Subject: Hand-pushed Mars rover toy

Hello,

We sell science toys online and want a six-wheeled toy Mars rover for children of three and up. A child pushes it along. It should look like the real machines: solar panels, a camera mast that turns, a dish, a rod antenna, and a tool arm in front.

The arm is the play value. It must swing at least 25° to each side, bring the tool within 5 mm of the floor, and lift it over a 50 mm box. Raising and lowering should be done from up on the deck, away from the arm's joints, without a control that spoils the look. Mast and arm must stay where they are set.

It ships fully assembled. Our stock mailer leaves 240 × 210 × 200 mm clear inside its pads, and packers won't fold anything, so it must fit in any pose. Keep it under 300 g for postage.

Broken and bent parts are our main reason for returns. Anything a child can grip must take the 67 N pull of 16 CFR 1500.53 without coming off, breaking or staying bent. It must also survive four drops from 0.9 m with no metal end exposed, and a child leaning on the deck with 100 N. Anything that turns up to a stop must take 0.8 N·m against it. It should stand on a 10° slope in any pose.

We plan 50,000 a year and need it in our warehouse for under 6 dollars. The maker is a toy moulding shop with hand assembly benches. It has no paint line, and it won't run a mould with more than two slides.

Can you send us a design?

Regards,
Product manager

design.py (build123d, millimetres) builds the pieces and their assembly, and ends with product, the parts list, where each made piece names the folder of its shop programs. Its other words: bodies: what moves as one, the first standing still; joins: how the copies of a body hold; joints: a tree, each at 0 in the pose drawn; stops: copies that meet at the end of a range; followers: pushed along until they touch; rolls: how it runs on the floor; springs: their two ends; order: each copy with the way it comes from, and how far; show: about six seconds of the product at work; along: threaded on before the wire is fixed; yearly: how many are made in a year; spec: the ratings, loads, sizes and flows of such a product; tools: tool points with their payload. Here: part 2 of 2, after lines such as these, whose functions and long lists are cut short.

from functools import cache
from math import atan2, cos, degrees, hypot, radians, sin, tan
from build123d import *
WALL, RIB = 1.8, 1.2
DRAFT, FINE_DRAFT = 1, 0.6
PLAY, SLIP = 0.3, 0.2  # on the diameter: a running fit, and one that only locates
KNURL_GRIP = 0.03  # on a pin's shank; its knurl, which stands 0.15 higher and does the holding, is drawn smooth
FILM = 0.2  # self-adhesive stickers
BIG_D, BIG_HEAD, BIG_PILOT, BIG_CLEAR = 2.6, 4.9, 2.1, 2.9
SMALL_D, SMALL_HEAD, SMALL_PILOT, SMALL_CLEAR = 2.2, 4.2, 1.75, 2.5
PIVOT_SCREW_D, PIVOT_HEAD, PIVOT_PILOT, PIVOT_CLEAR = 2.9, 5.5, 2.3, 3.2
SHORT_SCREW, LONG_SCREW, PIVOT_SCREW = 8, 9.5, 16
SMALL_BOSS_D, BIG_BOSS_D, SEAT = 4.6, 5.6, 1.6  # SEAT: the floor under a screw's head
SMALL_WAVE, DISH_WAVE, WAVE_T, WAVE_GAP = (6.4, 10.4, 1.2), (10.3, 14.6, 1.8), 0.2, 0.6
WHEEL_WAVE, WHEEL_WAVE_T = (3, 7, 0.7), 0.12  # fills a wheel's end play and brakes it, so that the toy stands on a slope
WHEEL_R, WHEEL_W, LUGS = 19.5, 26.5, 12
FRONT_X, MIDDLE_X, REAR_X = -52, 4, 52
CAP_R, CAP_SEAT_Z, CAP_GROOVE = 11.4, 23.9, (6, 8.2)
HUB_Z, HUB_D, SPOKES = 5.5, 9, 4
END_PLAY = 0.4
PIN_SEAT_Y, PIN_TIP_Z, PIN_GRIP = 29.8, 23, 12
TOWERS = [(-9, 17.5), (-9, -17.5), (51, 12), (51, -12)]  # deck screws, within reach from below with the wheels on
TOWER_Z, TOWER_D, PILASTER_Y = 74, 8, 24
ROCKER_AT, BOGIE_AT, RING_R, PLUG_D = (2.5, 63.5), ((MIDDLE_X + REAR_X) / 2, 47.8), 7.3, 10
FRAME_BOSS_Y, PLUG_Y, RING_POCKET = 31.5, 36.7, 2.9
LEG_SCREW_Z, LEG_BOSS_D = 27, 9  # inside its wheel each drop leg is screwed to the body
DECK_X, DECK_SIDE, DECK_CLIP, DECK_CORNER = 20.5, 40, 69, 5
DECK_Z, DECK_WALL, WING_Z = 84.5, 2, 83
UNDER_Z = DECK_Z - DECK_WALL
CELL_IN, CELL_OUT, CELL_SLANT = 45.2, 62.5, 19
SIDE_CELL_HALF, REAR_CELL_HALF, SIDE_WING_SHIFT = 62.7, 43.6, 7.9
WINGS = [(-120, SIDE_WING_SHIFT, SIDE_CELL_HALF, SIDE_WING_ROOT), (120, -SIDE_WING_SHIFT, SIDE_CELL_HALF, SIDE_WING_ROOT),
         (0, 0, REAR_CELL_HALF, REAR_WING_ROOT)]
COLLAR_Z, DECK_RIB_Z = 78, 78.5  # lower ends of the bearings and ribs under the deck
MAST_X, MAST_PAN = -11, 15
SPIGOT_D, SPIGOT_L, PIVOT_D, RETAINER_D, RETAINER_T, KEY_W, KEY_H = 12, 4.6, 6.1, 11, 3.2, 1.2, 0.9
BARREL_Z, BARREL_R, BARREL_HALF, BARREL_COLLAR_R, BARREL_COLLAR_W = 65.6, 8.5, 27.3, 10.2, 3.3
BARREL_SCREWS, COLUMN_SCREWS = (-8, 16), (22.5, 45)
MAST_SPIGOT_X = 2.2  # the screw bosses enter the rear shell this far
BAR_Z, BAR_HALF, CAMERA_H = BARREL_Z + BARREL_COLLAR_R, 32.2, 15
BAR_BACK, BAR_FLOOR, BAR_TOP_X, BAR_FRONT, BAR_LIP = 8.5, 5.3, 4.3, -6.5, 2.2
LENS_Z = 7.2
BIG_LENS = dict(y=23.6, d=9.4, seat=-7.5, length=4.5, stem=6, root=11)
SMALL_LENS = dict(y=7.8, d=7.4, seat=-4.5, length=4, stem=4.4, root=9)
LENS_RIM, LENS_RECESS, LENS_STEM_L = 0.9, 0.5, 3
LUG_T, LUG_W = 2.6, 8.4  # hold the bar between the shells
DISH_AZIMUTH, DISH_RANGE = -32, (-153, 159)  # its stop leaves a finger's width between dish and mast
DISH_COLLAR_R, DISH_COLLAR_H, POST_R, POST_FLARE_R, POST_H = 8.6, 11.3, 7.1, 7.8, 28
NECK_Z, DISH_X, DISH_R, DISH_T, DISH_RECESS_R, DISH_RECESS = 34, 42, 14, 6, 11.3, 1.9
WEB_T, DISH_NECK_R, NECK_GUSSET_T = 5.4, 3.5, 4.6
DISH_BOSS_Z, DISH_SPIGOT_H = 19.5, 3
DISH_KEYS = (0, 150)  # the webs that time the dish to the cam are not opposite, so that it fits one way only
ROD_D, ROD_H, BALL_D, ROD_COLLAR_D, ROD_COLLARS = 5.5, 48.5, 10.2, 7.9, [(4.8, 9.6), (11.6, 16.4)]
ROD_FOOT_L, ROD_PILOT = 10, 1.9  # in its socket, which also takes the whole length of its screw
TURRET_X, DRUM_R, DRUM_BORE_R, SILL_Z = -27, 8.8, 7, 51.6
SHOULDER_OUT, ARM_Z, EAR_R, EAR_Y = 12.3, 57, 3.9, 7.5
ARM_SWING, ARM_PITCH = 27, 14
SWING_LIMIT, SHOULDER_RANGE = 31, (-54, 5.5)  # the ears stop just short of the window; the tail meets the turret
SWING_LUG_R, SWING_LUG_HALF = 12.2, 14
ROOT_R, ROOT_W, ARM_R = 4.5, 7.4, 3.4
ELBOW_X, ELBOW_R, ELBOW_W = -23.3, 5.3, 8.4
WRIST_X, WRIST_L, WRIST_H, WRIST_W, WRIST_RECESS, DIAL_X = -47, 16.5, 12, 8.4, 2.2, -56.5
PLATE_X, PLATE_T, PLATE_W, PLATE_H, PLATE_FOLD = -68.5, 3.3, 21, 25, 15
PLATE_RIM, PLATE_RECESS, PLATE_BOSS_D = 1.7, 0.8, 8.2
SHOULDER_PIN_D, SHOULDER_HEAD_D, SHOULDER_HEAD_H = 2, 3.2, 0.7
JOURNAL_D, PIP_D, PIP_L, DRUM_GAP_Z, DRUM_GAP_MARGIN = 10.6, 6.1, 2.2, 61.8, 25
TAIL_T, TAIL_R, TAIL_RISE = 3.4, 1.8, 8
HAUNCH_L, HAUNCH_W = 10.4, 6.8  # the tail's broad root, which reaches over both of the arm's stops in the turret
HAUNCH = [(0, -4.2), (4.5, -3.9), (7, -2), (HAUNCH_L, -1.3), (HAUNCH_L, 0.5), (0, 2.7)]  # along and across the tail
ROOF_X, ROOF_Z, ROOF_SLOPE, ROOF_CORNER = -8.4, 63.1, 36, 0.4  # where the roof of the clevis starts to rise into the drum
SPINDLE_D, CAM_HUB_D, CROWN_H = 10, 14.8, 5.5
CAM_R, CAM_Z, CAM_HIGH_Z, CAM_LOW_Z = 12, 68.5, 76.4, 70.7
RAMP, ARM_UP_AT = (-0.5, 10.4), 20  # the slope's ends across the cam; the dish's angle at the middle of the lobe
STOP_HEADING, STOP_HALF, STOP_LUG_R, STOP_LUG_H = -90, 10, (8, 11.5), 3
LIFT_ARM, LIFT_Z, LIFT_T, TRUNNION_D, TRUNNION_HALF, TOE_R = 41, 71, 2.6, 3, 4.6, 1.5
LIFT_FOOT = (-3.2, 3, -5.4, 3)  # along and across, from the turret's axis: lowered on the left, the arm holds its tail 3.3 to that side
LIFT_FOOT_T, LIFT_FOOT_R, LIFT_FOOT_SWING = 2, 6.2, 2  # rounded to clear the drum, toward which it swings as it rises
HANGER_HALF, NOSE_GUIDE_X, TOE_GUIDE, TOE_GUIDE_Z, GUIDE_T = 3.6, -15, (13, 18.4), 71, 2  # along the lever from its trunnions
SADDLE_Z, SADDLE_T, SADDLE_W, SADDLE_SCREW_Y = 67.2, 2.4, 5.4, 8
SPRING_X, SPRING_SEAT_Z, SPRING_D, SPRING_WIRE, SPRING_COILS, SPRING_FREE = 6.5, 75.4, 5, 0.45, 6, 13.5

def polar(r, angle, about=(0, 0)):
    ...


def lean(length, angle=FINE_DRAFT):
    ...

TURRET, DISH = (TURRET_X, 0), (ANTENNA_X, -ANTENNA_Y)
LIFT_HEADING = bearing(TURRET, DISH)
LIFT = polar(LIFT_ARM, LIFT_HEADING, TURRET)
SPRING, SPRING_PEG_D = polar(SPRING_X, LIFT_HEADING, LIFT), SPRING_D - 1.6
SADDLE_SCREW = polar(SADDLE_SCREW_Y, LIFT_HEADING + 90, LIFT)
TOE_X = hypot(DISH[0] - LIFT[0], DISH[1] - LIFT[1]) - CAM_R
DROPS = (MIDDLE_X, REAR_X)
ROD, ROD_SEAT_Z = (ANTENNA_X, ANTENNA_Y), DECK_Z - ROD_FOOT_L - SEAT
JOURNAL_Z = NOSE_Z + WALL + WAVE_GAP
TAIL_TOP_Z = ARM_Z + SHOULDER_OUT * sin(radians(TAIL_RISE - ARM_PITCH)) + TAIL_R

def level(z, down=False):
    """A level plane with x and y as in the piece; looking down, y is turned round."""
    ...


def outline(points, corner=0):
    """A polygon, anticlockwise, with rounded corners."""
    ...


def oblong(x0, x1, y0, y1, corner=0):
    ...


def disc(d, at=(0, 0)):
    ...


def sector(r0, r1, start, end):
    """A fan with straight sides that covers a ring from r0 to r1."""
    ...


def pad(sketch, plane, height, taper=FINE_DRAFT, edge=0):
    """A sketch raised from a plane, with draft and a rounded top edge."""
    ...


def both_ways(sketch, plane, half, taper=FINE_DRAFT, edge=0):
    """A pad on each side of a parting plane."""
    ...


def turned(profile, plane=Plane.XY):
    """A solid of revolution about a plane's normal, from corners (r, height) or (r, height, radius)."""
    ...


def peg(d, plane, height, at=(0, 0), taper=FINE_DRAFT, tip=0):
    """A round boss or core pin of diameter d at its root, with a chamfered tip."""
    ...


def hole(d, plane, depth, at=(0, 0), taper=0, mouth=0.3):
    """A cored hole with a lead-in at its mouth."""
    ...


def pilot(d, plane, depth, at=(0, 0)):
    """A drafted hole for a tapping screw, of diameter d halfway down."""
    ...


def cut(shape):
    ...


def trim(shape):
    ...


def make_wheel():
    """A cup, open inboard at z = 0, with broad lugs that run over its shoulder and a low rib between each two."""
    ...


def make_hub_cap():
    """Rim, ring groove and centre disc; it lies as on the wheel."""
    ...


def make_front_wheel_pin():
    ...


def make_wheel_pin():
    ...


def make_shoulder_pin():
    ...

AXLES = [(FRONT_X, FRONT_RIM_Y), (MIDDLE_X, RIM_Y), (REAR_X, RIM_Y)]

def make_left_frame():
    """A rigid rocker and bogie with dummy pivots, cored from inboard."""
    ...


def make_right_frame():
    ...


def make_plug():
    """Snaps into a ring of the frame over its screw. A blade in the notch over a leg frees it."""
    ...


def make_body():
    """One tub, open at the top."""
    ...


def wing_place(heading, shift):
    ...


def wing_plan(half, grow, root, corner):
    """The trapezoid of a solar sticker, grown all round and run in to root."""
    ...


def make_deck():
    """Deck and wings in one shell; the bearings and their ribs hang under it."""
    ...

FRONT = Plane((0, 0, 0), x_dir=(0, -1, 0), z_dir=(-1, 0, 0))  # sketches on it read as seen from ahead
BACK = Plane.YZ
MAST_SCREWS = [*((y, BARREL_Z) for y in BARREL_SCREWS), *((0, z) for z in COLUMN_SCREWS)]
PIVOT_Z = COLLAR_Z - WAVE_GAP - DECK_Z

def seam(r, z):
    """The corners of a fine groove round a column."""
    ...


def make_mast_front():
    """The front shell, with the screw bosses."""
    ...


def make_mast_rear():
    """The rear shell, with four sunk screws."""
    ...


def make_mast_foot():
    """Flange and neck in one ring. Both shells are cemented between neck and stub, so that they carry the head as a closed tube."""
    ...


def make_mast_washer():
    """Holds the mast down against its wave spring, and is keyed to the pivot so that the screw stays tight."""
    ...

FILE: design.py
@cache
def make_camera_bar():
    """A wedge-shaped tray with four lens cones, three ribs and two square pads."""
    face, floor = oblong(-BAR_HALF, BAR_HALF, 0, CAMERA_H, 1.2), FRONT.offset(-BAR_FLOOR)
    wedge = lambda back: outline([(BAR_FRONT + back, -1), (BAR_BACK + 1, -1), (BAR_BACK + 1, CAMERA_H + 1), (BAR_TOP_X + back + 0.8, CAMERA_H + 1),
                                  (BAR_FRONT + back, BAR_LIP + 0.4)])
    with BuildPart() as bar:
        add(pad(face, BACK, BAR_BACK, FINE_DRAFT, 0.8))
        add(pad(face, FRONT, -BAR_FRONT, FINE_DRAFT, 0.6))
        extrude(Plane.XZ * wedge(0), BAR_HALF + 1, both=True, mode=Mode.INTERSECT)
        cut(pad(oblong(WALL - BAR_HALF, BAR_HALF - WALL, WALL, CAMERA_H - 1.6, 0.8), BACK.offset(BAR_FRONT), BAR_FLOOR - BAR_FRONT, DRAFT))
        for y in (-2 * SMALL_LENS["y"], 0, 2 * SMALL_LENS["y"]):
            with BuildPart():
                add(pad(oblong(y - 1, y + 1, 1, CAMERA_H - 3), floor.offset(-0.2), BAR_FLOOR - BAR_FRONT))
                extrude(Plane.XZ * wedge(1.2), BAR_HALF, both=True, mode=Mode.INTERSECT)
        for side in (-1, 1):
            y = side * SMALL_LENS["y"]
            add(pad(oblong(y - 5.4, y + 5.4, 1, CAMERA_H - 2.8, 1), floor.offset(-0.2), 1.4, DRAFT, 0.4))
            for lens in (BIG_LENS, SMALL_LENS):
                at, length = (side * lens["y"], LENS_Z), BAR_FLOOR - lens["seat"]
                add(turned([(0, -0.2), (lens["root"] / 2, -0.2), (lens["d"] / 2 - 0.1, length), (0, length)], floor.shift_origin((BAR_FLOOR, *at))))
                cut(hole(lens["stem"], BACK.offset(lens["seat"]), length - 0.4, at, FINE_DRAFT))
            y = side * BIG_LENS["y"]  # a web joins each large cone to the shelf
            add(pad(oblong(y - 2.4, y + 2.4, 1, LENS_Z - BIG_LENS["stem"] / 2 - 0.5), floor.offset(-0.2), BAR_FLOOR - BAR_FRONT - 0.6))
        for y in BARREL_SCREWS:  # lugs that hang on the mast's screw bosses
            with BuildSketch(FRONT):
                with Locations((-y, BARREL_Z - BAR_Z)):
                    Circle(LUG_W / 2)
                    Rectangle(LUG_W, BAR_Z - BARREL_Z + 0.5, align=(Align.CENTER, Align.MIN))
                    Circle((SMALL_BOSS_D + PLAY) / 2, mode=Mode.SUBTRACT)
            extrude(amount=LUG_T)
    return bar.part


def lens_form(size):
    """A dummy lens: its shoulder lies on z = 0, and its hollow stem is bonded in the cone."""
    r, h, stem = size["d"] / 2, size["length"], (size["stem"] - SLIP) / 2 - 0.03
    with BuildPart() as lens:
        add(turned([(stem - 1.1, -LENS_STEM_L), (stem - 0.2, -LENS_STEM_L), (stem, 0.3 - LENS_STEM_L), (stem, 0), (r, 0),
                    (r - lean(h, DRAFT), h, 0.4), (r - LENS_RIM, h),
                    (r - LENS_RIM, h - LENS_RECESS), (0, h - LENS_RECESS), (0, h - LENS_RECESS - SEAT), (stem - 1.2, h - LENS_RECESS - SEAT)]))
    return lens.part


def make_large_lens():
    return lens_form(BIG_LENS)


def make_small_lens():
    return lens_form(SMALL_LENS)


# ---------------------------------------------------------------- antennas


def neck_pockets():
    """Core the neck's rings, and the neck through its gusset, from below."""
    half = NECK_GUSSET_T / 2 - 1.4
    return [pad(oblong(11.4, 13.6, -3, 3, 0.8), level(NECK_Z - 9), 13.5),
            pad(oblong(16, DISH_X - DISH_R + 0.5, -half, half, 0.6), level(NECK_Z - 9), 9 + DISH_NECK_R - 2)]


@cache
def make_dish():
    """Collar, post, web, ringed neck and dish in one; the neck runs along x and the dish looks toward -y."""
    ceiling, bore = POST_H - 2, POST_R - WALL
    seat = (SPINDLE_D + SLIP) / 2 - lean(SPINDLE_TOP_Z - CAM_HUB_Z)
    neck = Plane((0, 0, NECK_Z), z_dir=(1, 0, 0))
    rim = DISH_X - DISH_R
    with BuildPart() as dish:
        add(turned([(0, 0), (DISH_COLLAR_R, 0), (DISH_COLLAR_R, DISH_COLLAR_H, 0.6), *seam(POST_R, DISH_COLLAR_H + 0.1)[1:],
                    (POST_R, POST_H - 4.5, 15), (POST_FLARE_R, POST_H, 0.5), (0, POST_H + 0.3)]))
        add(both_ways(outline([(-POST_R - 0.2, POST_H - 0.5), (11, POST_H - 0.5), (11, NECK_Z + 7), (8.3, NECK_Z + 7)]), Plane.XZ, WEB_T / 2, 2, 0.4))
        add(turned([(0, 9), (6.8, 9.3, 0.4), (7, 10), (8.8, 10.1, 0.6), (8.8, 12.9, 0.6), (7.6, 13), (7.6, 14.9, 0.6), (DISH_NECK_R, 15.1),
                    (DISH_NECK_R, rim - 2.4), (4.5, rim - 1.9, 0.4), (4.5, rim - 0.9, 0.4), (2.6, rim + 1.6), (0, rim + 1.7)], neck))
        add(both_ways(outline([(14, NECK_Z), (14, NECK_Z - 7.6), (15.4, NECK_Z - 7.4), (rim - 1.5, NECK_Z - 3.4), (rim - 1.5, NECK_Z)]), Plane.XZ,
                      NECK_GUSSET_T / 2, 2))
        with BuildPart():
            add(both_ways(disc(2 * DISH_R, (DISH_X, NECK_Z)), Plane.XZ, DISH_T / 2, 2, 0.5))
            for side in (-1, 1):  # facets on the back
                facet = outline([(DISH_T / 2 + 0.35, NECK_Z + side * 6.5), (0.6, NECK_Z + side * (DISH_R + 0.5)),
                                 (DISH_T, NECK_Z + side * (DISH_R + 0.5))])
                extrude(Plane.YZ * facet, 2 * DISH_X, mode=Mode.SUBTRACT)
        cut(peg(2 * DISH_RECESS_R, Plane((DISH_X, -DISH_T / 2, NECK_Z), z_dir=(0, 1, 0)), DISH_RECESS, taper=3))
        # The post is hollow; a boss and two webs in it key into the cam's spindle, and a seat keeps the slit crown from spreading
        cut(turned([(0, 0), (DISH_COLLAR_R - WALL + 0.3, 0), (DISH_COLLAR_R - WALL, 0.3), (DISH_COLLAR_R - WALL - 0.1, DISH_COLLAR_H - 2.5),
                    (bore + 0.1, DISH_COLLAR_H - 1.2), (bore, DISH_BOSS_Z - 1.5), (seat, DISH_BOSS_Z),
                    (seat - lean(ceiling - DISH_BOSS_Z), ceiling), (0, ceiling)]))
        add(peg(SMALL_BOSS_D + 0.1, level(ceiling + 0.5, down=True), ceiling + 0.5 - DISH_BOSS_Z, tip=0.2))
        for heading in DISH_KEYS:
            web = pad(oblong(0, bore + 0.8, -SEAT / 2, SEAT / 2), level(ceiling + 0.5, down=True), ceiling + 0.2 - DISH_BOSS_Z, edge=0.4)
            add(web.rotate(Axis.Z, heading))
        cut(pilot(SMALL_PILOT, level(DISH_BOSS_Z), POST_H - DISH_BOSS_Z + 1.5))
        cut(neck_pockets())
    return dish.part


@cache
def make_rod_antenna():
    """A bendable rod with a ball and two collars; its foot keeps the full section, and is screwed into a socket of the deck."""
    r, tip = ROD_D / 2, ROD_D / 2 - lean(ROD_FOOT_L)
    rings = [p for start, end in ROD_COLLARS for p in ((r, start - 0.2), (ROD_COLLAR_D / 2, start, 0.7), (ROD_COLLAR_D / 2, end, 0.7),
                                                       (r, end + 0.2))]
    with BuildPart() as rod:
        add(turned([(0, -ROD_FOOT_L), (tip - 0.3, -ROD_FOOT_L), (tip, 0.3 - ROD_FOOT_L), (r, 0), *rings, (r, ROD_H), (0, ROD_H)]))
        with Locations((0, 0, ROD_H)):
            Sphere(BALL_D / 2)
        cut(pilot(ROD_PILOT, level(-ROD_FOOT_L), LONG_SCREW - SEAT + 0.7))
    return rod.part


# ---------------------------------------------------------------- turret and arm


def clevis():
    """The gap between the turret's ears, which runs on into the drum for the arm's tail. Its sloping roof is the arm's lower stop."""
    half, front = ROOT_W / 2 + SLIP + 0.05, -2 * SHOULDER_OUT
    top = ROOF_Z + lean(-ROOF_X, ROOF_SLOPE)
    with BuildPart() as gap:
        add(pad(oblong(front, -JOURNAL_D / 2 - 0.1, -half, half), level(SILL_Z), top - SILL_Z))
        extrude(Plane.XZ * outline([(front, ROOF_Z), (ROOF_X, ROOF_Z), (0, top), (front, top)]), EAR_Y, both=True, mode=Mode.SUBTRACT)
        fillet([e for e in gap.edges() if e.center().Z > ROOF_Z - ROOF_CORNER and abs(e.center().Y) > half / 2], ROOF_CORNER)
    return gap.part


@cache
def make_turret():
    """A drum with two ears, which a wave spring under its journal presses against the deck; heights are from the floor."""
    foot, gap = SILL_Z + 0.4, SWING_LIMIT + DRUM_GAP_MARGIN
    r = lambda z: DRUM_R - lean(abs(z - ARM_Z))
    with BuildPart() as turret:
        add(turned([(0, JOURNAL_Z), (JOURNAL_D / 2 - 0.4, JOURNAL_Z), (JOURNAL_D / 2 - 0.05, JOURNAL_Z + 0.4), (JOURNAL_D / 2, foot), (r(foot), foot),
                    (DRUM_R, ARM_Z), (r(UNDER_Z), UNDER_Z), (0, UNDER_Z)]))
        add(both_ways(oblong(-SHOULDER_OUT, -3, 1.6 - EAR_Y, EAR_Y - 1.6), level(ARM_Z), EAR_R - 0.3))
        with BuildPart():
            add(both_ways(disc(2 * EAR_R, (-SHOULDER_OUT, ARM_Z)), Plane.XZ, EAR_Y, 0, 0.5))
            trim(both_ways(oblong(-SHOULDER_OUT - 6, 0, -EAR_Y, EAR_Y), level(ARM_Z), EAR_R + 0.5))
        # The pip that centres the wave spring, the stop lug, the gap that the lift lever reaches through, and the bore
        add(peg(PIP_D, level(JOURNAL_Z, down=True), PIP_L, tip=0.5))
        add(both_ways(sector(DRUM_BORE_R, SWING_LUG_R, -SWING_LUG_HALF - 0.5, SWING_LUG_HALF + 0.5), level(ARM_Z), 4.5))
        cut(pad(sector(0, 2 * DRUM_R, -LIFT_HEADING - gap, gap - LIFT_HEADING), level(UNDER_Z, down=True), UNDER_Z - DRUM_GAP_Z))
        cut(turned([(0, JOURNAL_Z + WALL), (JOURNAL_D / 2 - SEAT - 0.1, JOURNAL_Z + WALL), (JOURNAL_D / 2 - SEAT, foot + SEAT),
                    (DRUM_BORE_R - 0.2, foot + SEAT), (DRUM_BORE_R + 0.1, UNDER_Z), (0, UNDER_Z)]))
        cut(peg(PIP_D - 2 * SEAT, level(JOURNAL_Z + WALL, down=True), PIP_L))
        # The clevis and the pin's holes
        cut(clevis())
        right = Plane((-SHOULDER_OUT, EAR_Y, ARM_Z), z_dir=(0, -1, 0))
        cut(peg(SHOULDER_PIN_D - KNURL_GRIP, right, 2 * EAR_Y, taper=0))
        cut(peg(SHOULDER_HEAD_D + PLAY, right, SHOULDER_HEAD_H, taper=0))
    return turret.part


def folded(x, thickness):
    """A layer of the tool plate from the side: a shallow V that opens forward, with its back at x."""
    tip = lean(PLATE_H, PLATE_FOLD)
    return outline([(x, 0), (x - tip, PLATE_H), (x - tip - thickness, PLATE_H), (x - thickness, 0), (x - tip - thickness, -PLATE_H),
                    (x - tip, -PLATE_H)])


def shield(inset=0):
    with BuildSketch() as shape:
        Ellipse(PLATE_W / 2 - inset, PLATE_H / 2 - inset)
    return shape.sketch


PLATE_FLOOR_X = PLATE_X - PLATE_T + PLATE_RECESS
PLATE_BOSS_X = PLATE_FLOOR_X - 1.8


@cache
def make_arm():
    """Root, rod, dummy elbow, wrist block and tool plate in one; the shoulder is the y axis."""
    along, end = Plane((0, 0, 0), z_dir=(-1, 0, 0)), WRIST_X - WRIST_L
    floor = WRIST_W / 2 - WRIST_RECESS
    with BuildPart() as arm:
        add(both_ways(disc(2 * ROOT_R), Plane.XZ, ROOT_W / 2, DRAFT, 0.4))
        # Forced against a stop, the semi-rigid rod bends aside and springs back
        add(turned([(0, 2), (ARM_R - 0.5, 2), (ARM_R, 4), (ARM_R, 1 - WRIST_X), (0, 1 - WRIST_X)], along))
        add(both_ways(disc(2 * ELBOW_R, (ELBOW_X, 0)), Plane.XZ, ELBOW_W / 2, DRAFT, 0.6))
        with BuildPart():
            add(both_ways(oblong(end, WRIST_X, -WRIST_H / 2, WRIST_H / 2 + 1.2, 0.8), Plane.XZ, WRIST_W / 2, DRAFT, 0.4))
            crown = WRIST_H / 2 + 0.6
            add(pad(outline([(-6, -8), (6, -8), (6, crown - 3.2), (2.4, crown - 0.2), (0, crown), (-2.4, crown - 0.2), (-6, crown - 3.2)], 1.5),
                    BACK.offset(end - 1), WRIST_L + 2, 0), mode=Mode.INTERSECT)
        with BuildPart():
            add(turned([(0, -end - 0.5), (5.4, -end - 0.5), (5.4, 2.9 - end, 0.5), (4.2, 3 - end), (4.2, 1.2 - PLATE_X), (0, 1.2 - PLATE_X)], along))
            extrude(Plane.XZ * oblong(2 * PLATE_X, 0, -9, 9), WRIST_W / 2 - 0.9, both=True, mode=Mode.INTERSECT)
        with BuildPart():
            add(both_ways(folded(PLATE_X, PLATE_T + 1), Plane.XZ, PLATE_W / 2 + 1, DRAFT))
            extrude(FRONT * shield(), -2 * PLATE_X, mode=Mode.INTERSECT)
            for side in (-1, 1):  # a small tab at each tip
                with BuildPart():
                    extrude(Plane.XZ * folded(PLATE_X - 0.3, PLATE_T), 1.6, both=True)
                    extrude(FRONT * oblong(-2, 2, side * (PLATE_H / 2 - 1), side * (PLATE_H / 2 + 0.5)), -2 * PLATE_X, mode=Mode.INTERSECT)
        extrude(Plane.XZ * folded(PLATE_X - PLATE_T, 5), PLATE_W, both=True, mode=Mode.SUBTRACT)
        with BuildPart(mode=Mode.SUBTRACT):
            extrude(Plane.XZ * folded(PLATE_FLOOR_X, 5), PLATE_W, both=True)
            extrude(FRONT * shield(PLATE_RIM), -2 * PLATE_X, mode=Mode.INTERSECT)
        add(pad(disc(PLATE_BOSS_D), FRONT.offset(-PLATE_FLOOR_X - 0.2), PLATE_FLOOR_X + 0.2 - PLATE_BOSS_X, DRAFT, 0.25))

        for side in (-1, 1):
            out = lambda y, x=0: Plane((x, side * y, 0), x_dir=(1, 0, 0), z_dir=(0, side, 0))
            up = -side  # sketch y of these planes, in the arm's z
            cut(turned([(0, 0.5), (0, -0.7), (1.9, -0.8, 0.6), (2, -2.1), (3.2, -2.1), (3.4, 0.5)], out(ELBOW_W / 2, ELBOW_X)))
            cut(pad(oblong(end + 1.4, WRIST_X - 1.6, up * -4.6, up * 3.8, 0.5), out(floor), WRIST_RECESS + 1, 0))
            add(turned([(0, -0.2), (3.6, -0.2), (3.5, 1.2), (2, 1.2), (1.9, 0.5), (1.4, 0.5), (1.2, 1.2, 0.5), (0, 1.3)], out(floor, DIAL_X)))
            for k in range(8):
                add(peg(1.1, out(floor + 1.1, DIAL_X), 0.5, polar(2.75, 45 * k), 10))
            for x0, x1, z0, z1 in ((-51.8, -49.8, -3.6, -1.8), (-51.3, -50.2, -1.9, 1.2), (-51.8, -49.8, 1.1, 2.8)):
                add(pad(oblong(x0, x1, up * z0, up * z1), out(floor - 0.2), 1.3 if z1 - z0 < 2 else 0.9, 0))
            add(pad(oblong(PLATE_X - 1, end + 2.8, up * -2.9, up * -0.5, 1), out(floor - 0.2), WRIST_RECESS + 0.5, DRAFT, 0.8))

        # The tail that the lift lever presses on
        with BuildSketch(Plane.XZ):
            add(Rot(0, 0, TAIL_RISE) * outline([(0, -2.3), (SHOULDER_OUT, -1.1), (SHOULDER_OUT, 0.4), (0, 1.8)]))
        extrude(amount=TAIL_T / 2, both=True)
        with Locations(Plane.XZ.from_local_coords(polar(SHOULDER_OUT, TAIL_RISE))):
            Sphere(TAIL_R)  # a ball end, so that swinging the arm doesn't lift it
        # At the ends of the travel the haunch lies flat on the roof of the clevis or on the floor of the drum
        add(both_ways(Rot(0, 0, TAIL_RISE) * outline(HAUNCH), Plane.XZ, HAUNCH_W / 2))
        cut(peg(SHOULDER_PIN_D + PLAY, Plane.XZ.offset(-ROOT_W), 2 * ROOT_W, taper=0))
    return arm.part


# ---------------------------------------------------------------- the drive

SPINDLE_TOP_Z = DECK_Z + DISH_BOSS_Z
CAM_HUB_Z = COLLAR_Z - WAVE_GAP


@cache
def make_cam():
    """Spindle, face cam and stop lug in one; it lies as the dish does, with heights from the floor."""
    disc_top, crown = CAM_Z + WALL, SPINDLE_TOP_Z + CROWN_H
    hub, spindle, socket = CAM_HUB_D / 2, SPINDLE_D / 2, (SMALL_BOSS_D + SLIP) / 2
    tip = spindle - lean(crown - CAM_HUB_Z)
    lobe = LIFT_HEADING + 180 - DISH_AZIMUTH - ARM_UP_AT
    lug = STOP_HEADING + 180 - DISH_AZIMUTH - sum(DISH_RANGE) / 2
    lug_half = 180 - STOP_HALF - (DISH_RANGE[1] - DISH_RANGE[0]) / 2
    with BuildPart() as cam:
        add(turned([(hub - SEAT, CAM_Z), (CAM_R, CAM_Z), (CAM_R - 0.1, CAM_HIGH_Z), (CAM_R - 1.5, CAM_HIGH_Z), (CAM_R - 1.6, disc_top),
                    (hub + 0.1, disc_top), (hub, CAM_HUB_Z), (spindle, CAM_HUB_Z), (tip, crown - 0.3), (tip - 0.3, crown),
                    (socket + 0.1, crown), (socket, SPINDLE_TOP_Z), (SMALL_CLEAR / 2, SPINDLE_TOP_Z), (SMALL_CLEAR / 2, SPINDLE_TOP_Z - SEAT),
                    (SMALL_HEAD / 2 + 0.2, SPINDLE_TOP_Z - SEAT), (SMALL_HEAD / 2 + 0.5, CAM_HUB_Z - WALL), (hub - SEAT - 0.1, CAM_HUB_Z - WALL)]))
        half = (SEAT + SLIP) / 2
        slot = [(half + 0.4, crown), (half, crown - 0.8), (half - lean(CROWN_H), SPINDLE_TOP_Z)]
        for heading in DISH_KEYS:  # a slot with a lead-in for each of the dish's webs
            extrude(Rot(0, 0, heading) * (Plane.YZ * outline(slot + [(-y, z) for y, z in slot[::-1]])), hub, mode=Mode.SUBTRACT)
        with BuildPart(mode=Mode.SUBTRACT):  # one lobe, with a ramp on each side
            ramp = outline([(-2 * CAM_R, CAM_LOW_Z), (RAMP[0], CAM_LOW_Z), (RAMP[1], CAM_HIGH_Z), (RAMP[1], CAM_HUB_Z), (-2 * CAM_R, CAM_HUB_Z)])
            extrude(Rot(0, 0, lobe) * (Plane.XZ * ramp), 2 * CAM_R, both=True)
            cut(peg(CAM_HUB_D + 3, level(CAM_Z), 20, taper=0))
        add(pad(sector(*STOP_LUG_R, lug - lug_half, lug + lug_half), level(CAM_Z - STOP_LUG_H), STOP_LUG_H, 0))
    return cam.part

@cache
def make_lift_lever():
    """Rocks on its trunnions: the toe rides on the cam, and the foot holds the arm's tail down."""
    toe_z, foot_z, seat_z, nose = CAM_HIGH_Z + TOE_R - LIFT_Z, TAIL_TOP_Z - LIFT_Z, SPRING_SEAT_Z - LIFT_Z, -LIFT_ARM
    with BuildPart() as lever:
        lower = [(nose - 1.8, foot_z + 1), (nose + 1.8, foot_z + 1), (nose + 1.8, -8.5), (-24, -8.5), (0, -2.6), (SPRING_X + 4, 0),
                 (TOE_X - 3, toe_z - 2.6)]
        upper = [(TOE_X - 2, toe_z + TOE_R + 0.3), (TOE_X - 6, toe_z + TOE_R + 0.3), (SPRING_X + 3.6, seat_z - 0.4), (0, 2.8), (NOSE_GUIDE_X, -1.2),
                 (-25, -5.1), (nose - 1.8, -5.5)]
        extrude(Plane.XZ * outline(lower + upper, 0.6), LIFT_T / 2, both=True)
        with BuildPart():
            front, back, left, right = LIFT_FOOT
            add(both_ways(oblong(nose + front, nose + back, foot_z, foot_z + LIFT_FOOT_T, 0.4), Plane.XZ, -left))
            split(bisect_by=Plane.XZ.offset(-right), keep=Keep.TOP)
            trim(peg(2 * LIFT_FOOT_R, level(foot_z - 1), LIFT_FOOT_T + 2, (nose + LIFT_FOOT_SWING, 0), 0))
        add(peg(2 * TOE_R, Plane((TOE_X - 4, 0, toe_z), z_dir=(1, 0, 0)), 6.8, taper=0, tip=0.4))
        add(peg(SPRING_D + 0.6, level(seat_z, down=True), 2, (SPRING_X, 0), 0))
        add(peg(SPRING_PEG_D, level(seat_z), 1.8, (SPRING_X, 0), 0, 0.4))
        for way in (-1, 1):
            add(peg(TRUNNION_D, Plane((0, 0, 0), z_dir=(0, way, 0)), TRUNNION_HALF, taper=0, tip=0.3))
    return lever.part


@cache
def make_lever_saddle():
    """Closes the hangers from below: two pads enter their slots and carry the trunnions."""
    half, seat = SADDLE_W / 2, LIFT_Z - TRUNNION_D / 2 - SADDLE_Z
    with BuildPart() as saddle:
        add(pad(oblong(-half, half, -TRUNNION_HALF, SADDLE_SCREW_Y + half, 1), level(-SADDLE_T), SADDLE_T, 0))
        for side in (-1, 1):
            add(pad(oblong(-TRUNNION_D / 2, TRUNNION_D / 2, side * (LIFT_T / 2 + 0.5), side * (TRUNNION_HALF - 0.4)), Plane.XY, seat, DRAFT, 0.3))
        with Locations((0, SADDLE_SCREW_Y)):
            Hole(SMALL_CLEAR / 2)
    return saddle.part


def make_lever_spring():
    """Keeps the trunnions on their saddle and the toe on the cam."""
    with BuildPart() as spring:
        Cylinder(SPRING_D / 2, UNDER_Z - SPRING_SEAT_Z, align=(Align.CENTER, Align.CENTER, Align.MIN))
        Hole(SPRING_D / 2 - SPRING_WIRE)
    return spring.part


# ---------------------------------------------------------------- stickers

DISH_STICKER_D = 2 * DISH_RECESS_R - 0.6
LARGE_FOIL_D, SMALL_FOIL_D = (lens["d"] - 2 * LENS_RIM - 0.2 for lens in (BIG_LENS, SMALL_LENS))


def sticker(shape):
    with BuildPart() as film:
        extrude(shape, FILM)
    return film.part


def make_side_panel():
    return sticker(wing_plan(SIDE_CELL_HALF, 0, CELL_IN, 1))


def make_rear_panel():
    return sticker(wing_plan(REAR_CELL_HALF, 0, CELL_IN, 1))


def make_dish_sticker():
    return sticker(disc(DISH_STICKER_D))


def make_large_foil():
    return sticker(disc(LARGE_FOIL_D))


def make_small_foil():
    return sticker(disc(SMALL_FOIL_D))


def tool_sticker_plan():
    """Half a ring, for one face of the tool plate."""
    with BuildSketch() as shape:
        Ellipse(PLATE_W / 2 - PLATE_RIM - 0.2, (PLATE_H / 2 - PLATE_RIM - 0.2) / cos(radians(PLATE_FOLD)))
        Circle(PLATE_BOSS_D / 2 + 0.3, mode=Mode.SUBTRACT)
        split(bisect_by=Plane.XZ.offset(-0.1), keep=Keep.BOTTOM)
    return shape.sketch


def make_tool_sticker():
    return sticker(tool_sticker_plan())


# ---------------------------------------------------------------- bought parts


def make_screw(d, length, head):
    """A pan-head tapping screw with a cross recess."""
    h = 0.83 * d
    with BuildPart() as screw:
        add(turned([(0, -length), (0.1 * d, -length), (d / 2, 0.8 * d - length), (d / 2, 0), (head / 2, 0), (head / 2, 0.58 * h), (head / 3, h),
                    (0, h)]))
        for w, t in ((0.55 * head, 0.12 * head), (0.12 * head, 0.55 * head)):
            with Locations((0, 0, h)):
                Box(w, t, h, mode=Mode.SUBTRACT)
    return screw.part


def make_wave_spring(size, t=WAVE_T, gap=WAVE_GAP):
    """A single wave of spring strip, pressed to its fitted height."""
    bore, outside, _ = size
    r, rise = outside / 2, gap - t
    with BuildPart() as spring:
        with BuildSketch(Plane.XZ):
            with BuildLine():
                for z in (0, t):
                    ThreePointArc((-r - 0.1, z - 0.03), (0, z + rise + 0.02), (r + 0.1, z - 0.03))
                for x in (-r - 0.1, r + 0.1):
                    Line((x, -0.03), (x, t - 0.03))
            make_face()
        extrude(amount=outside, both=True)
        Cylinder(r, outside, mode=Mode.INTERSECT)
        Hole(bore / 2)
    return spring.part


# ---------------------------------------------------------------- assembly

SIDES = (-1, 1)
DOWN, AHEAD, BEHIND = Rot(180, 0, 0), Rot(0, -90, 0), Rot(0, 90, 0)  # where a piece's +z points


def outward(side, x, y, z):
    return Pos(x, side * y, z) * Rot(-90 * side, 0, 0)


wheel_places = [outward(s, x, rim, WHEEL_R) for s in SIDES for x, rim in AXLES]
pin_place = lambda s, x: outward(s, x, PIN_SEAT_Y, WHEEL_R) * DOWN
ring_places = [outward(s, x, FRAME_BOSS_Y + SEAT, z) for s in SIDES for x, z in (ROCKER_AT, BOGIE_AT)]
leg_places = [outward(s, x, FRAME_BOSS_Y + SEAT, LEG_SCREW_Z) for s in SIDES for x in DROPS]
mast_place = Pos(MAST_X, 0, DECK_Z) * Rot(0, 0, MAST_PAN)
bar_place = mast_place * Pos(0, 0, BAR_Z)
lens_places = lambda size: [bar_place * Pos(size["seat"], s * size["y"], LENS_Z) * AHEAD for s in SIDES]
foil_places = lambda size: [p * Pos(0, 0, size["length"] - LENS_RECESS) for p in lens_places(size)]
cam_place = Pos(*DISH, 0) * Rot(0, 0, DISH_AZIMUTH)
dish_place = cam_place * Pos(0, 0, DECK_Z)
turret_place = Pos(*TURRET, 0) * Rot(0, 0, ARM_SWING)
arm_place = turret_place * Pos(-SHOULDER_OUT, 0, ARM_Z) * Rot(0, ARM_PITCH, 0)
panel_places = [Pos(0, 0, WING_Z - FILM) * wing_place(heading, shift) for heading, shift, *_ in WINGS]
tool_places = [arm_place * Pos(PLATE_FLOOR_X, 0, 0) * Rot(turn, 0, 0) * Rot(0, -PLATE_FOLD, 0) * FRONT.location for turn in (0, 180)]

if __name__ == "__main__":
    big_screw, rod_screw = make_screw(BIG_D, SHORT_SCREW, BIG_HEAD), make_screw(BIG_D, LONG_SCREW, BIG_HEAD)
    pivot_screw = make_screw(PIVOT_SCREW_D, PIVOT_SCREW, PIVOT_HEAD)
    small_screw, small_wave = make_screw(SMALL_D, LONG_SCREW, SMALL_HEAD), make_wave_spring(SMALL_WAVE)
    wheel_wave = make_wave_spring(WHEEL_WAVE, WHEEL_WAVE_T, END_PLAY)
    assembly = Compound(children=[
        Location() * make_body(),  # Body-1
        Location() * make_deck(),  # Deck-1
        Location() * make_left_frame(),  # Left frame-1
        Location() * make_right_frame(),  # Right frame-1
        *[place * make_plug() for place in ring_places],  # Frame plug
        *[place * make_wheel() for place in wheel_places],  # Wheel
        *[place * make_hub_cap() for place in wheel_places],  # Hub cap
        *[pin_place(s, FRONT_X) * make_front_wheel_pin() for s in SIDES],  # Front wheel pin
        *[pin_place(s, x) * make_wheel_pin() for s in SIDES for x in DROPS],  # Wheel pin
        mast_place * make_mast_front(),  # Mast front shell-1
        mast_place * make_mast_rear(),  # Mast rear shell-1
        mast_place * make_mast_foot(),  # Mast foot-1
        mast_place * Pos(0, 0, PIVOT_Z) * make_mast_washer(),  # Mast washer-1
        bar_place * make_camera_bar(),  # Camera bar-1
        *[place * make_large_lens() for place in lens_places(BIG_LENS)],  # Large lens
        *[place * make_small_lens() for place in lens_places(SMALL_LENS)],  # Small lens
        dish_place * make_dish(),  # Dish-1
        Pos(*ROD, DECK_Z) * make_rod_antenna(),  # Rod antenna-1
        cam_place * make_cam(),  # Cam-1
        Pos(*LIFT, LIFT_Z) * Rot(0, 0, LIFT_HEADING) * make_lift_lever(),  # Lift lever-1
        Pos(*LIFT, SADDLE_Z) * Rot(0, 0, LIFT_HEADING) * make_lever_saddle(),  # Lever saddle-1
        Pos(*SPRING, SPRING_SEAT_Z) * make_lever_spring(),  # Lever spring-1
        turret_place * make_turret(),  # Turret-1
        arm_place * make_arm(),  # Arm-1
        turret_place * outward(1, -SHOULDER_OUT, EAR_Y - SHOULDER_HEAD_H, ARM_Z) * make_shoulder_pin(),  # Shoulder pin-1
        *[place * make_side_panel() for place in panel_places[:2]],  # Side solar sticker
        panel_places[2] * make_rear_panel(),  # Rear solar sticker-1
        dish_place * outward(-1, DISH_X, DISH_T / 2 - DISH_RECESS, NECK_Z) * make_dish_sticker(),  # Dish sticker-1
        *[place * make_tool_sticker() for place in tool_places],  # Tool sticker
        arm_place * Pos(PLATE_BOSS_X, 0, 0) * AHEAD * make_large_foil(),  # Tool foil-1
        *[place * make_large_foil() for place in foil_places(BIG_LENS)],  # Large lens foil
        *[place * make_small_foil() for place in foil_places(SMALL_LENS)],  # Small lens foil
        *[place * big_screw for place in ring_places],  # Frame screw
        *[place * big_screw for place in leg_places],  # Leg screw
        *[Pos(x, y, TOWER_Z - WALL) * DOWN * big_screw for x, y in TOWERS],  # Deck screw
        mast_place * Pos(0, 0, PIVOT_Z - RETAINER_T) * DOWN * pivot_screw,  # Pivot screw-1
        Pos(*ROD, ROD_SEAT_Z) * DOWN * rod_screw,  # Rod screw-1
        *[mast_place * Pos(MAST_SPIGOT_X + SEAT, y, z) * BEHIND * small_screw for y, z in MAST_SCREWS],  # Mast screw
        cam_place * Pos(0, 0, SPINDLE_TOP_Z - SEAT) * DOWN * small_screw,  # Cam screw-1
        Pos(*SADDLE_SCREW, SADDLE_Z - SADDLE_T) * DOWN * small_screw,  # Saddle screw-1
        Pos(MAST_X, 0, CAM_HUB_Z) * small_wave,  # Mast wave spring-1
        Pos(*TURRET, JOURNAL_Z - WAVE_GAP) * small_wave,  # Turret wave spring-1
        Pos(*DISH, CAM_HUB_Z) * make_wave_spring(DISH_WAVE),  # Dish wave spring-1
        *[place * Pos(0, 0, HUB_Z - END_PLAY) * wheel_wave for place in wheel_places],  # Wheel wave spring
    ])

WHITE, ORANGE, BLUE = "#d5cdeb plastic", "#f04018 plastic", "#22a5d6 plastic"
GREY, BLACK, NATURAL = "#8d89a6 plastic", "#151318 plastic", "#f1efe6 plastic"
POM, PIN_STEEL = "acetal (POM)", "cold-heading steel C10C"
SEMI_RIGID = "TPU"


def made(name, material, finish, folder=None):
    return name, {"folder": folder or name.lower().replace(" ", "_"), "material": material, "finish": finish}


def copies(name, count):
    return [f"{name}-{k + 1}" for k in range(count)]


def hinge(name, at, axis, on="chassis", moves=None, **more):
    return {"name": name, "type": "hinge", "on": on, "moves": moves or name, "at": list(at), "axis": list(axis), **more}


def put(names, way, travel):
    return {"put": names, "from": list(way), "travel": travel}


def pull(on, way, place):
    return {"on": on, "newtons": TOY_PULL, "way": list(way), "at": list(place.position)}


TOY_PULL = 67  # newtons, 16 CFR 1500.53
UP, BELOW = (0, 0, 1), (0, 0, -1)
SWING_RANGE = [side * SWING_LIMIT - ARM_SWING for side in SIDES]
WHEELS = [f"{side} {axle} wheel" for side in ("left", "right") for axle in ("front", "middle", "rear")]
WHEEL_PINS = ["Front wheel pin-1", "Wheel pin-1", "Wheel pin-2", "Front wheel pin-2", "Wheel pin-3", "Wheel pin-4"]
LENSES, FOILS = copies("Large lens", 2) + copies("Small lens", 2), copies("Large lens foil", 2) + copies("Small lens foil", 2)
PANELS = [*copies("Side solar sticker", 2), "Rear solar sticker-1"]
mast_back, mast_ahead = (*polar(1, MAST_PAN), 0), (*polar(-1, MAST_PAN), 0)
shoulder_axis, turret_ahead = (*polar(1, ARM_SWING + 90), 0), (*polar(-1, ARM_SWING), 0)
arm_ahead = (*polar(-cos(radians(ARM_PITCH)), ARM_SWING), sin(radians(ARM_PITCH)))


def side_steps(k, side):
    """A frame, with its pins in it, is screwed to the body; then each wheel, cemented to its cap, is pressed home on its pin."""
    name, out, inward = ("Left", "Right")[k], (0, side, 0), (0, -side, 0)
    pair, three = (2 * k + 1, 2 * k + 2), range(3 * k + 1, 3 * k + 4)
    return [{"group": f"{name} side", "steps": [put([f"{name} frame-1"], out, 10), put(WHEEL_PINS[3 * k:3 * k + 3], inward, 40)]},
            put([f"@{name} side"], out, 70), put([f"{screw} screw-{n}" for screw in ("Frame", "Leg") for n in pair], out, 70),
            put([f"Frame plug-{n}" for n in pair], out, 70),
            *(step for n in three for step in (
                put([f"Wheel wave spring-{n}"], out, 30),
                {"group": f"wheel {n}", "steps": [put([f"Wheel-{n}"], out, 10), put([f"Hub cap-{n}"], out, 30)]}, put([f"@wheel {n}"], out, 60)))]


product = {
    "name": "Toy six-wheeled Mars rover",
    "yearly": 50000,
    "pieces": {
        **dict([
            made("Body", "ABS", WHITE), made("Deck", "ABS", WHITE),
            made("Left frame", "ABS", ORANGE), made("Right frame", "ABS", ORANGE), made("Frame plug", "ABS", ORANGE),
            made("Wheel", "ABS", BLUE), made("Hub cap", "ABS", ORANGE),
            made("Front wheel pin", PIN_STEEL, "nickel"), made("Wheel pin", PIN_STEEL, "nickel"), made("Shoulder pin", PIN_STEEL, "nickel"),
            made("Mast front shell", "ABS", ORANGE), made("Mast rear shell", "ABS", ORANGE), made("Mast foot", "ABS", ORANGE),
            made("Mast washer", POM, NATURAL),
            made("Camera bar", "ABS", ORANGE), made("Large lens", "ABS", BLACK), made("Small lens", "ABS", BLACK),
            made("Dish", "ABS", GREY), made("Rod antenna", SEMI_RIGID, BLUE),
            made("Cam", POM, NATURAL), made("Lift lever", POM, NATURAL), made("Lever saddle", "ABS", WHITE),
            made("Lever spring", "stainless steel 304", "stainless steel"),
            made("Turret", "ABS", GREY), made("Arm", SEMI_RIGID, GREY),
            made("Side solar sticker", "PET", BLACK), made("Rear solar sticker", "PET", BLACK),
            made("Dish sticker", "PET", "#4343a0 plastic"), made("Tool sticker", "PET", "#a3aadc plastic"),
            made("Tool foil", "PET", "#c8232c plastic", "large_lens_foil"),
            made("Large lens foil", "PET", "#857fa0 plastic"), made("Small lens foil", "PET", "#857fa0 plastic"),
        ]),
        **{name: {"bought": f"TAPPING {BIG_D}x{SHORT_SCREW}"} for name in ("Frame screw", "Leg screw", "Deck screw")},
        **{name: {"bought": f"TAPPING {SMALL_D}x{LONG_SCREW}"} for name in ("Mast screw", "Cam screw", "Saddle screw")},
        "Rod screw": {"bought": f"TAPPING {BIG_D}x{LONG_SCREW}"},
        "Pivot screw": {"bought": f"TAPPING {PIVOT_SCREW_D}x{PIVOT_SCREW}"},
        **{f"{name} wave spring": {"bought": f"wave spring {bore} x {outside} x {t}, free height {free}, {force} N at {gap}",
                                   "material": "stainless steel", "finish": "stainless steel"}
           for name, (bore, outside, free), t, force, gap in (
               ("Mast", SMALL_WAVE, WAVE_T, 10, WAVE_GAP), ("Turret", SMALL_WAVE, WAVE_T, 10, WAVE_GAP),
               ("Dish", DISH_WAVE, WAVE_T, 10, WAVE_GAP), ("Wheel", WHEEL_WAVE, WHEEL_WAVE_T, 4, END_PLAY))},
    },
    "bodies": {  # each wave spring lies free on its seat, and is counted with the part that it holds
        "chassis": ["Body-1", "Deck-1", "Left frame-1", "Right frame-1"],
        **{name: [f"Wheel-{k + 1}", f"Hub cap-{k + 1}", WHEEL_PINS[k], f"Wheel wave spring-{k + 1}"] for k, name in enumerate(WHEELS)},
        "mast": ["Mast front shell-1", "Mast rear shell-1", "Camera bar-1", *LENSES, *FOILS, *copies("Mast screw", 4), "Mast foot-1",
                 "Mast washer-1", "Pivot screw-1", "Mast wave spring-1"],
        "dish": ["Dish-1", "Dish sticker-1", "Cam-1", "Cam screw-1", "Dish wave spring-1"],
        "lift lever": ["Lift lever-1"],
        "turret": ["Turret-1", "Shoulder pin-1", "Turret wave spring-1"],
        "arm": ["Arm-1", *copies("Tool sticker", 2), "Tool foil-1"],
    },
    "joins": [
        *([f"Hub cap-{k + 1}", pin, "press"] for k, pin in enumerate(WHEEL_PINS)),
        *([f"Hub cap-{k + 1}", f"Wheel-{k + 1}", "glue"] for k in range(len(WHEELS))),  # solvent cement, as for the lenses
        ["Shoulder pin-1", "Turret-1", "press"],
        *([f"Mast {half} shell-1", "Mast foot-1", "glue"] for half in ("front", "rear")),
        *([plug, f"{('Left', 'Right')[k // 2]} frame-1", "snap"] for k, plug in enumerate(copies("Frame plug", 4))),
        *([lens, "Camera bar-1", "glue"] for lens in LENSES),
        # The stickers hold by their own adhesive, not by applied glue
        *([foil, lens, "glue"] for foil, lens in zip(FOILS, LENSES)),
        *([panel, "Deck-1", "glue"] for panel in PANELS),
        ["Dish sticker-1", "Dish-1", "glue"],
        *([film, "Arm-1", "glue"] for film in (*copies("Tool sticker", 2), "Tool foil-1")),
    ],
    "joints": [
        *(hinge(name, place.position, (0, -1, 0), holds_by=[f"Wheel wave spring-{k + 1}", f"{('Left', 'Right')[k // 3]} frame-1"])
          for k, (name, place) in enumerate(zip(WHEELS, wheel_places))),
        hinge("mast pan", mast_place.position, UP, moves="mast", holds_by=["Mast wave spring-1", "Deck-1"]),
        hinge("dish", dish_place.position, UP, range=list(DISH_RANGE), holds_by=["Dish wave spring-1", "Deck-1"]),
        hinge("arm swing", (*TURRET, ARM_Z), UP, moves="turret", range=SWING_RANGE, holds_by=["Turret wave spring-1", "Body-1"]),
        # A hinge in use; under a forced arm its trunnions also rise in their slots
        hinge("lift lever", (*LIFT, LIFT_Z), (*polar(1, LIFT_HEADING + 90), 0), range=[0, 14]),
        hinge("shoulder", arm_place.position, shoulder_axis, on="turret", moves="arm", range=list(SHOULDER_RANGE)),
    ],
    "stops": [
        *({"joint": "dish", "at": end, "between": ["Cam-1", "Body-1"]} for end in DISH_RANGE),
        *({"joint": "arm swing", "at": end, "between": ["Turret-1", "Body-1"]} for end in SWING_RANGE),
    ],
    # The spring keeps the lift lever's toe on the cam, and the arm's weight keeps its tail under the lever's foot
    "followers": [
        {"joint": "lift lever", "between": ["Lift lever-1", "Cam-1"], "toward": 1},
        {"joint": "shoulder", "between": ["Arm-1", "Lift lever-1"], "toward": -1},
    ],
    "springs": [{"copy": "Lever spring-1", "from": ["chassis", [*SPRING, UNDER_Z]], "to": ["lift lever", [*SPRING, SPRING_SEAT_Z]]}],
    "rolls": {"along": [-1, 0, 0], "wheels": [[name, f"Wheel-{k + 1}"] for k, name in enumerate(WHEELS)]},
    "tools": [{"on": "Arm-1", "at": list((arm_place * Pos(PLATE_BOSS_X, 0, 0)).position), "payload_kg": 0}],
    "order": [  # the deck lies upside down in a nest, which also holds the arm, while the pieces from below go on
        put(["Deck-1"], UP, 10), put(PANELS, UP, 10),
        {"group": "mast", "steps": [
            put(["Camera bar-1"], UP, 10), put(LENSES, mast_ahead, 15), put(FOILS, mast_ahead, 10),
            put(["Mast front shell-1"], mast_ahead, 30), put(["Mast rear shell-1"], mast_back, 30), put(copies("Mast screw", 4), mast_back, 25),
            put(["Mast foot-1"], BELOW, 25)]},
        put(["@mast"], UP, 30), put(["Mast wave spring-1"], BELOW, 25), put(["Mast washer-1"], BELOW, 25), put(["Pivot screw-1"], BELOW, 30),
        put(["Rod antenna-1"], UP, 20), put(["Rod screw-1"], BELOW, 20),
        put(["Lever spring-1"], BELOW, 25), put(["Lift lever-1"], BELOW, 30),
        put(["Lever saddle-1"], BELOW, 15), put(["Saddle screw-1"], BELOW, 20),
        {"group": "cam", "steps": [put(["Cam-1"], UP, 10), put(["Dish wave spring-1"], UP, 40)]},
        put(["@cam"], BELOW, 55), put(["Dish-1"], UP, 35), put(["Cam screw-1"], BELOW, 55),
        {"group": "arm", "steps": [put(["Turret-1"], UP, 10), put(["Arm-1"], turret_ahead, 30), put(["Shoulder pin-1"], shoulder_axis, 25)]},
        put(["@arm"], BELOW, 45), put(["Turret wave spring-1"], BELOW, 10), put(["Body-1"], BELOW, 50), put(copies("Deck screw", 4), BELOW, 75),
        *(step for k, side in enumerate(SIDES) for step in side_steps(k, side)),
        put(["Dish sticker-1"], (*polar(1, DISH_AZIMUTH - 90), 0), 10),
        *(put([film], arm_ahead, 15) for film in (*copies("Tool sticker", 2), "Tool foil-1")),
    ],
    "show": [
        {"move": {"roll": 120}, "seconds": 1.2},
        {"move": {"mast pan": -75, "arm swing": SWING_RANGE[1]}, "seconds": 0.6},
        {"move": {"dish": -90, "mast pan": 10}, "seconds": 0.9},
        {"move": {"dish": ARM_UP_AT}, "seconds": 0.8},
        {"move": {"arm swing": SWING_RANGE[0], "mast pan": -45}, "seconds": 0.8},
        {"move": {"dish": 130}, "seconds": 0.9},
        {"move": {"dish": 0, "mast pan": 0, "arm swing": 0, "roll": 0}, "seconds": 1.3},
    ],
    "spec": {
        "grams": 230,
        # A child leaning on the deck, a hand against the dish's stop, and the toy tension test on what a child can grip
        "loads": [
            {"on": "Deck-1", "newtons": 100, "way": list(BELOW), "at": [DECK_X, 0, DECK_Z]},
            {"joint": "dish", "newton_metres": 0.8},
            pull("Camera bar-1", mast_ahead, bar_place * Pos(BAR_BACK, 0, LENS_Z)),
            *(pull("Arm-1", way, arm_place * Pos(PLATE_X, 0, 0)) for way in (arm_ahead, shoulder_axis)),
            pull("Rod antenna-1", UP, Pos(*ROD, DECK_Z + ROD_H)),
            *(pull(f"Hub cap-{k + 1}", (0, -1, 0), place * Pos(0, 0, CAP_SEAT_Z)) for k, place in enumerate(wheel_places[:3])),
        ],
    },
}
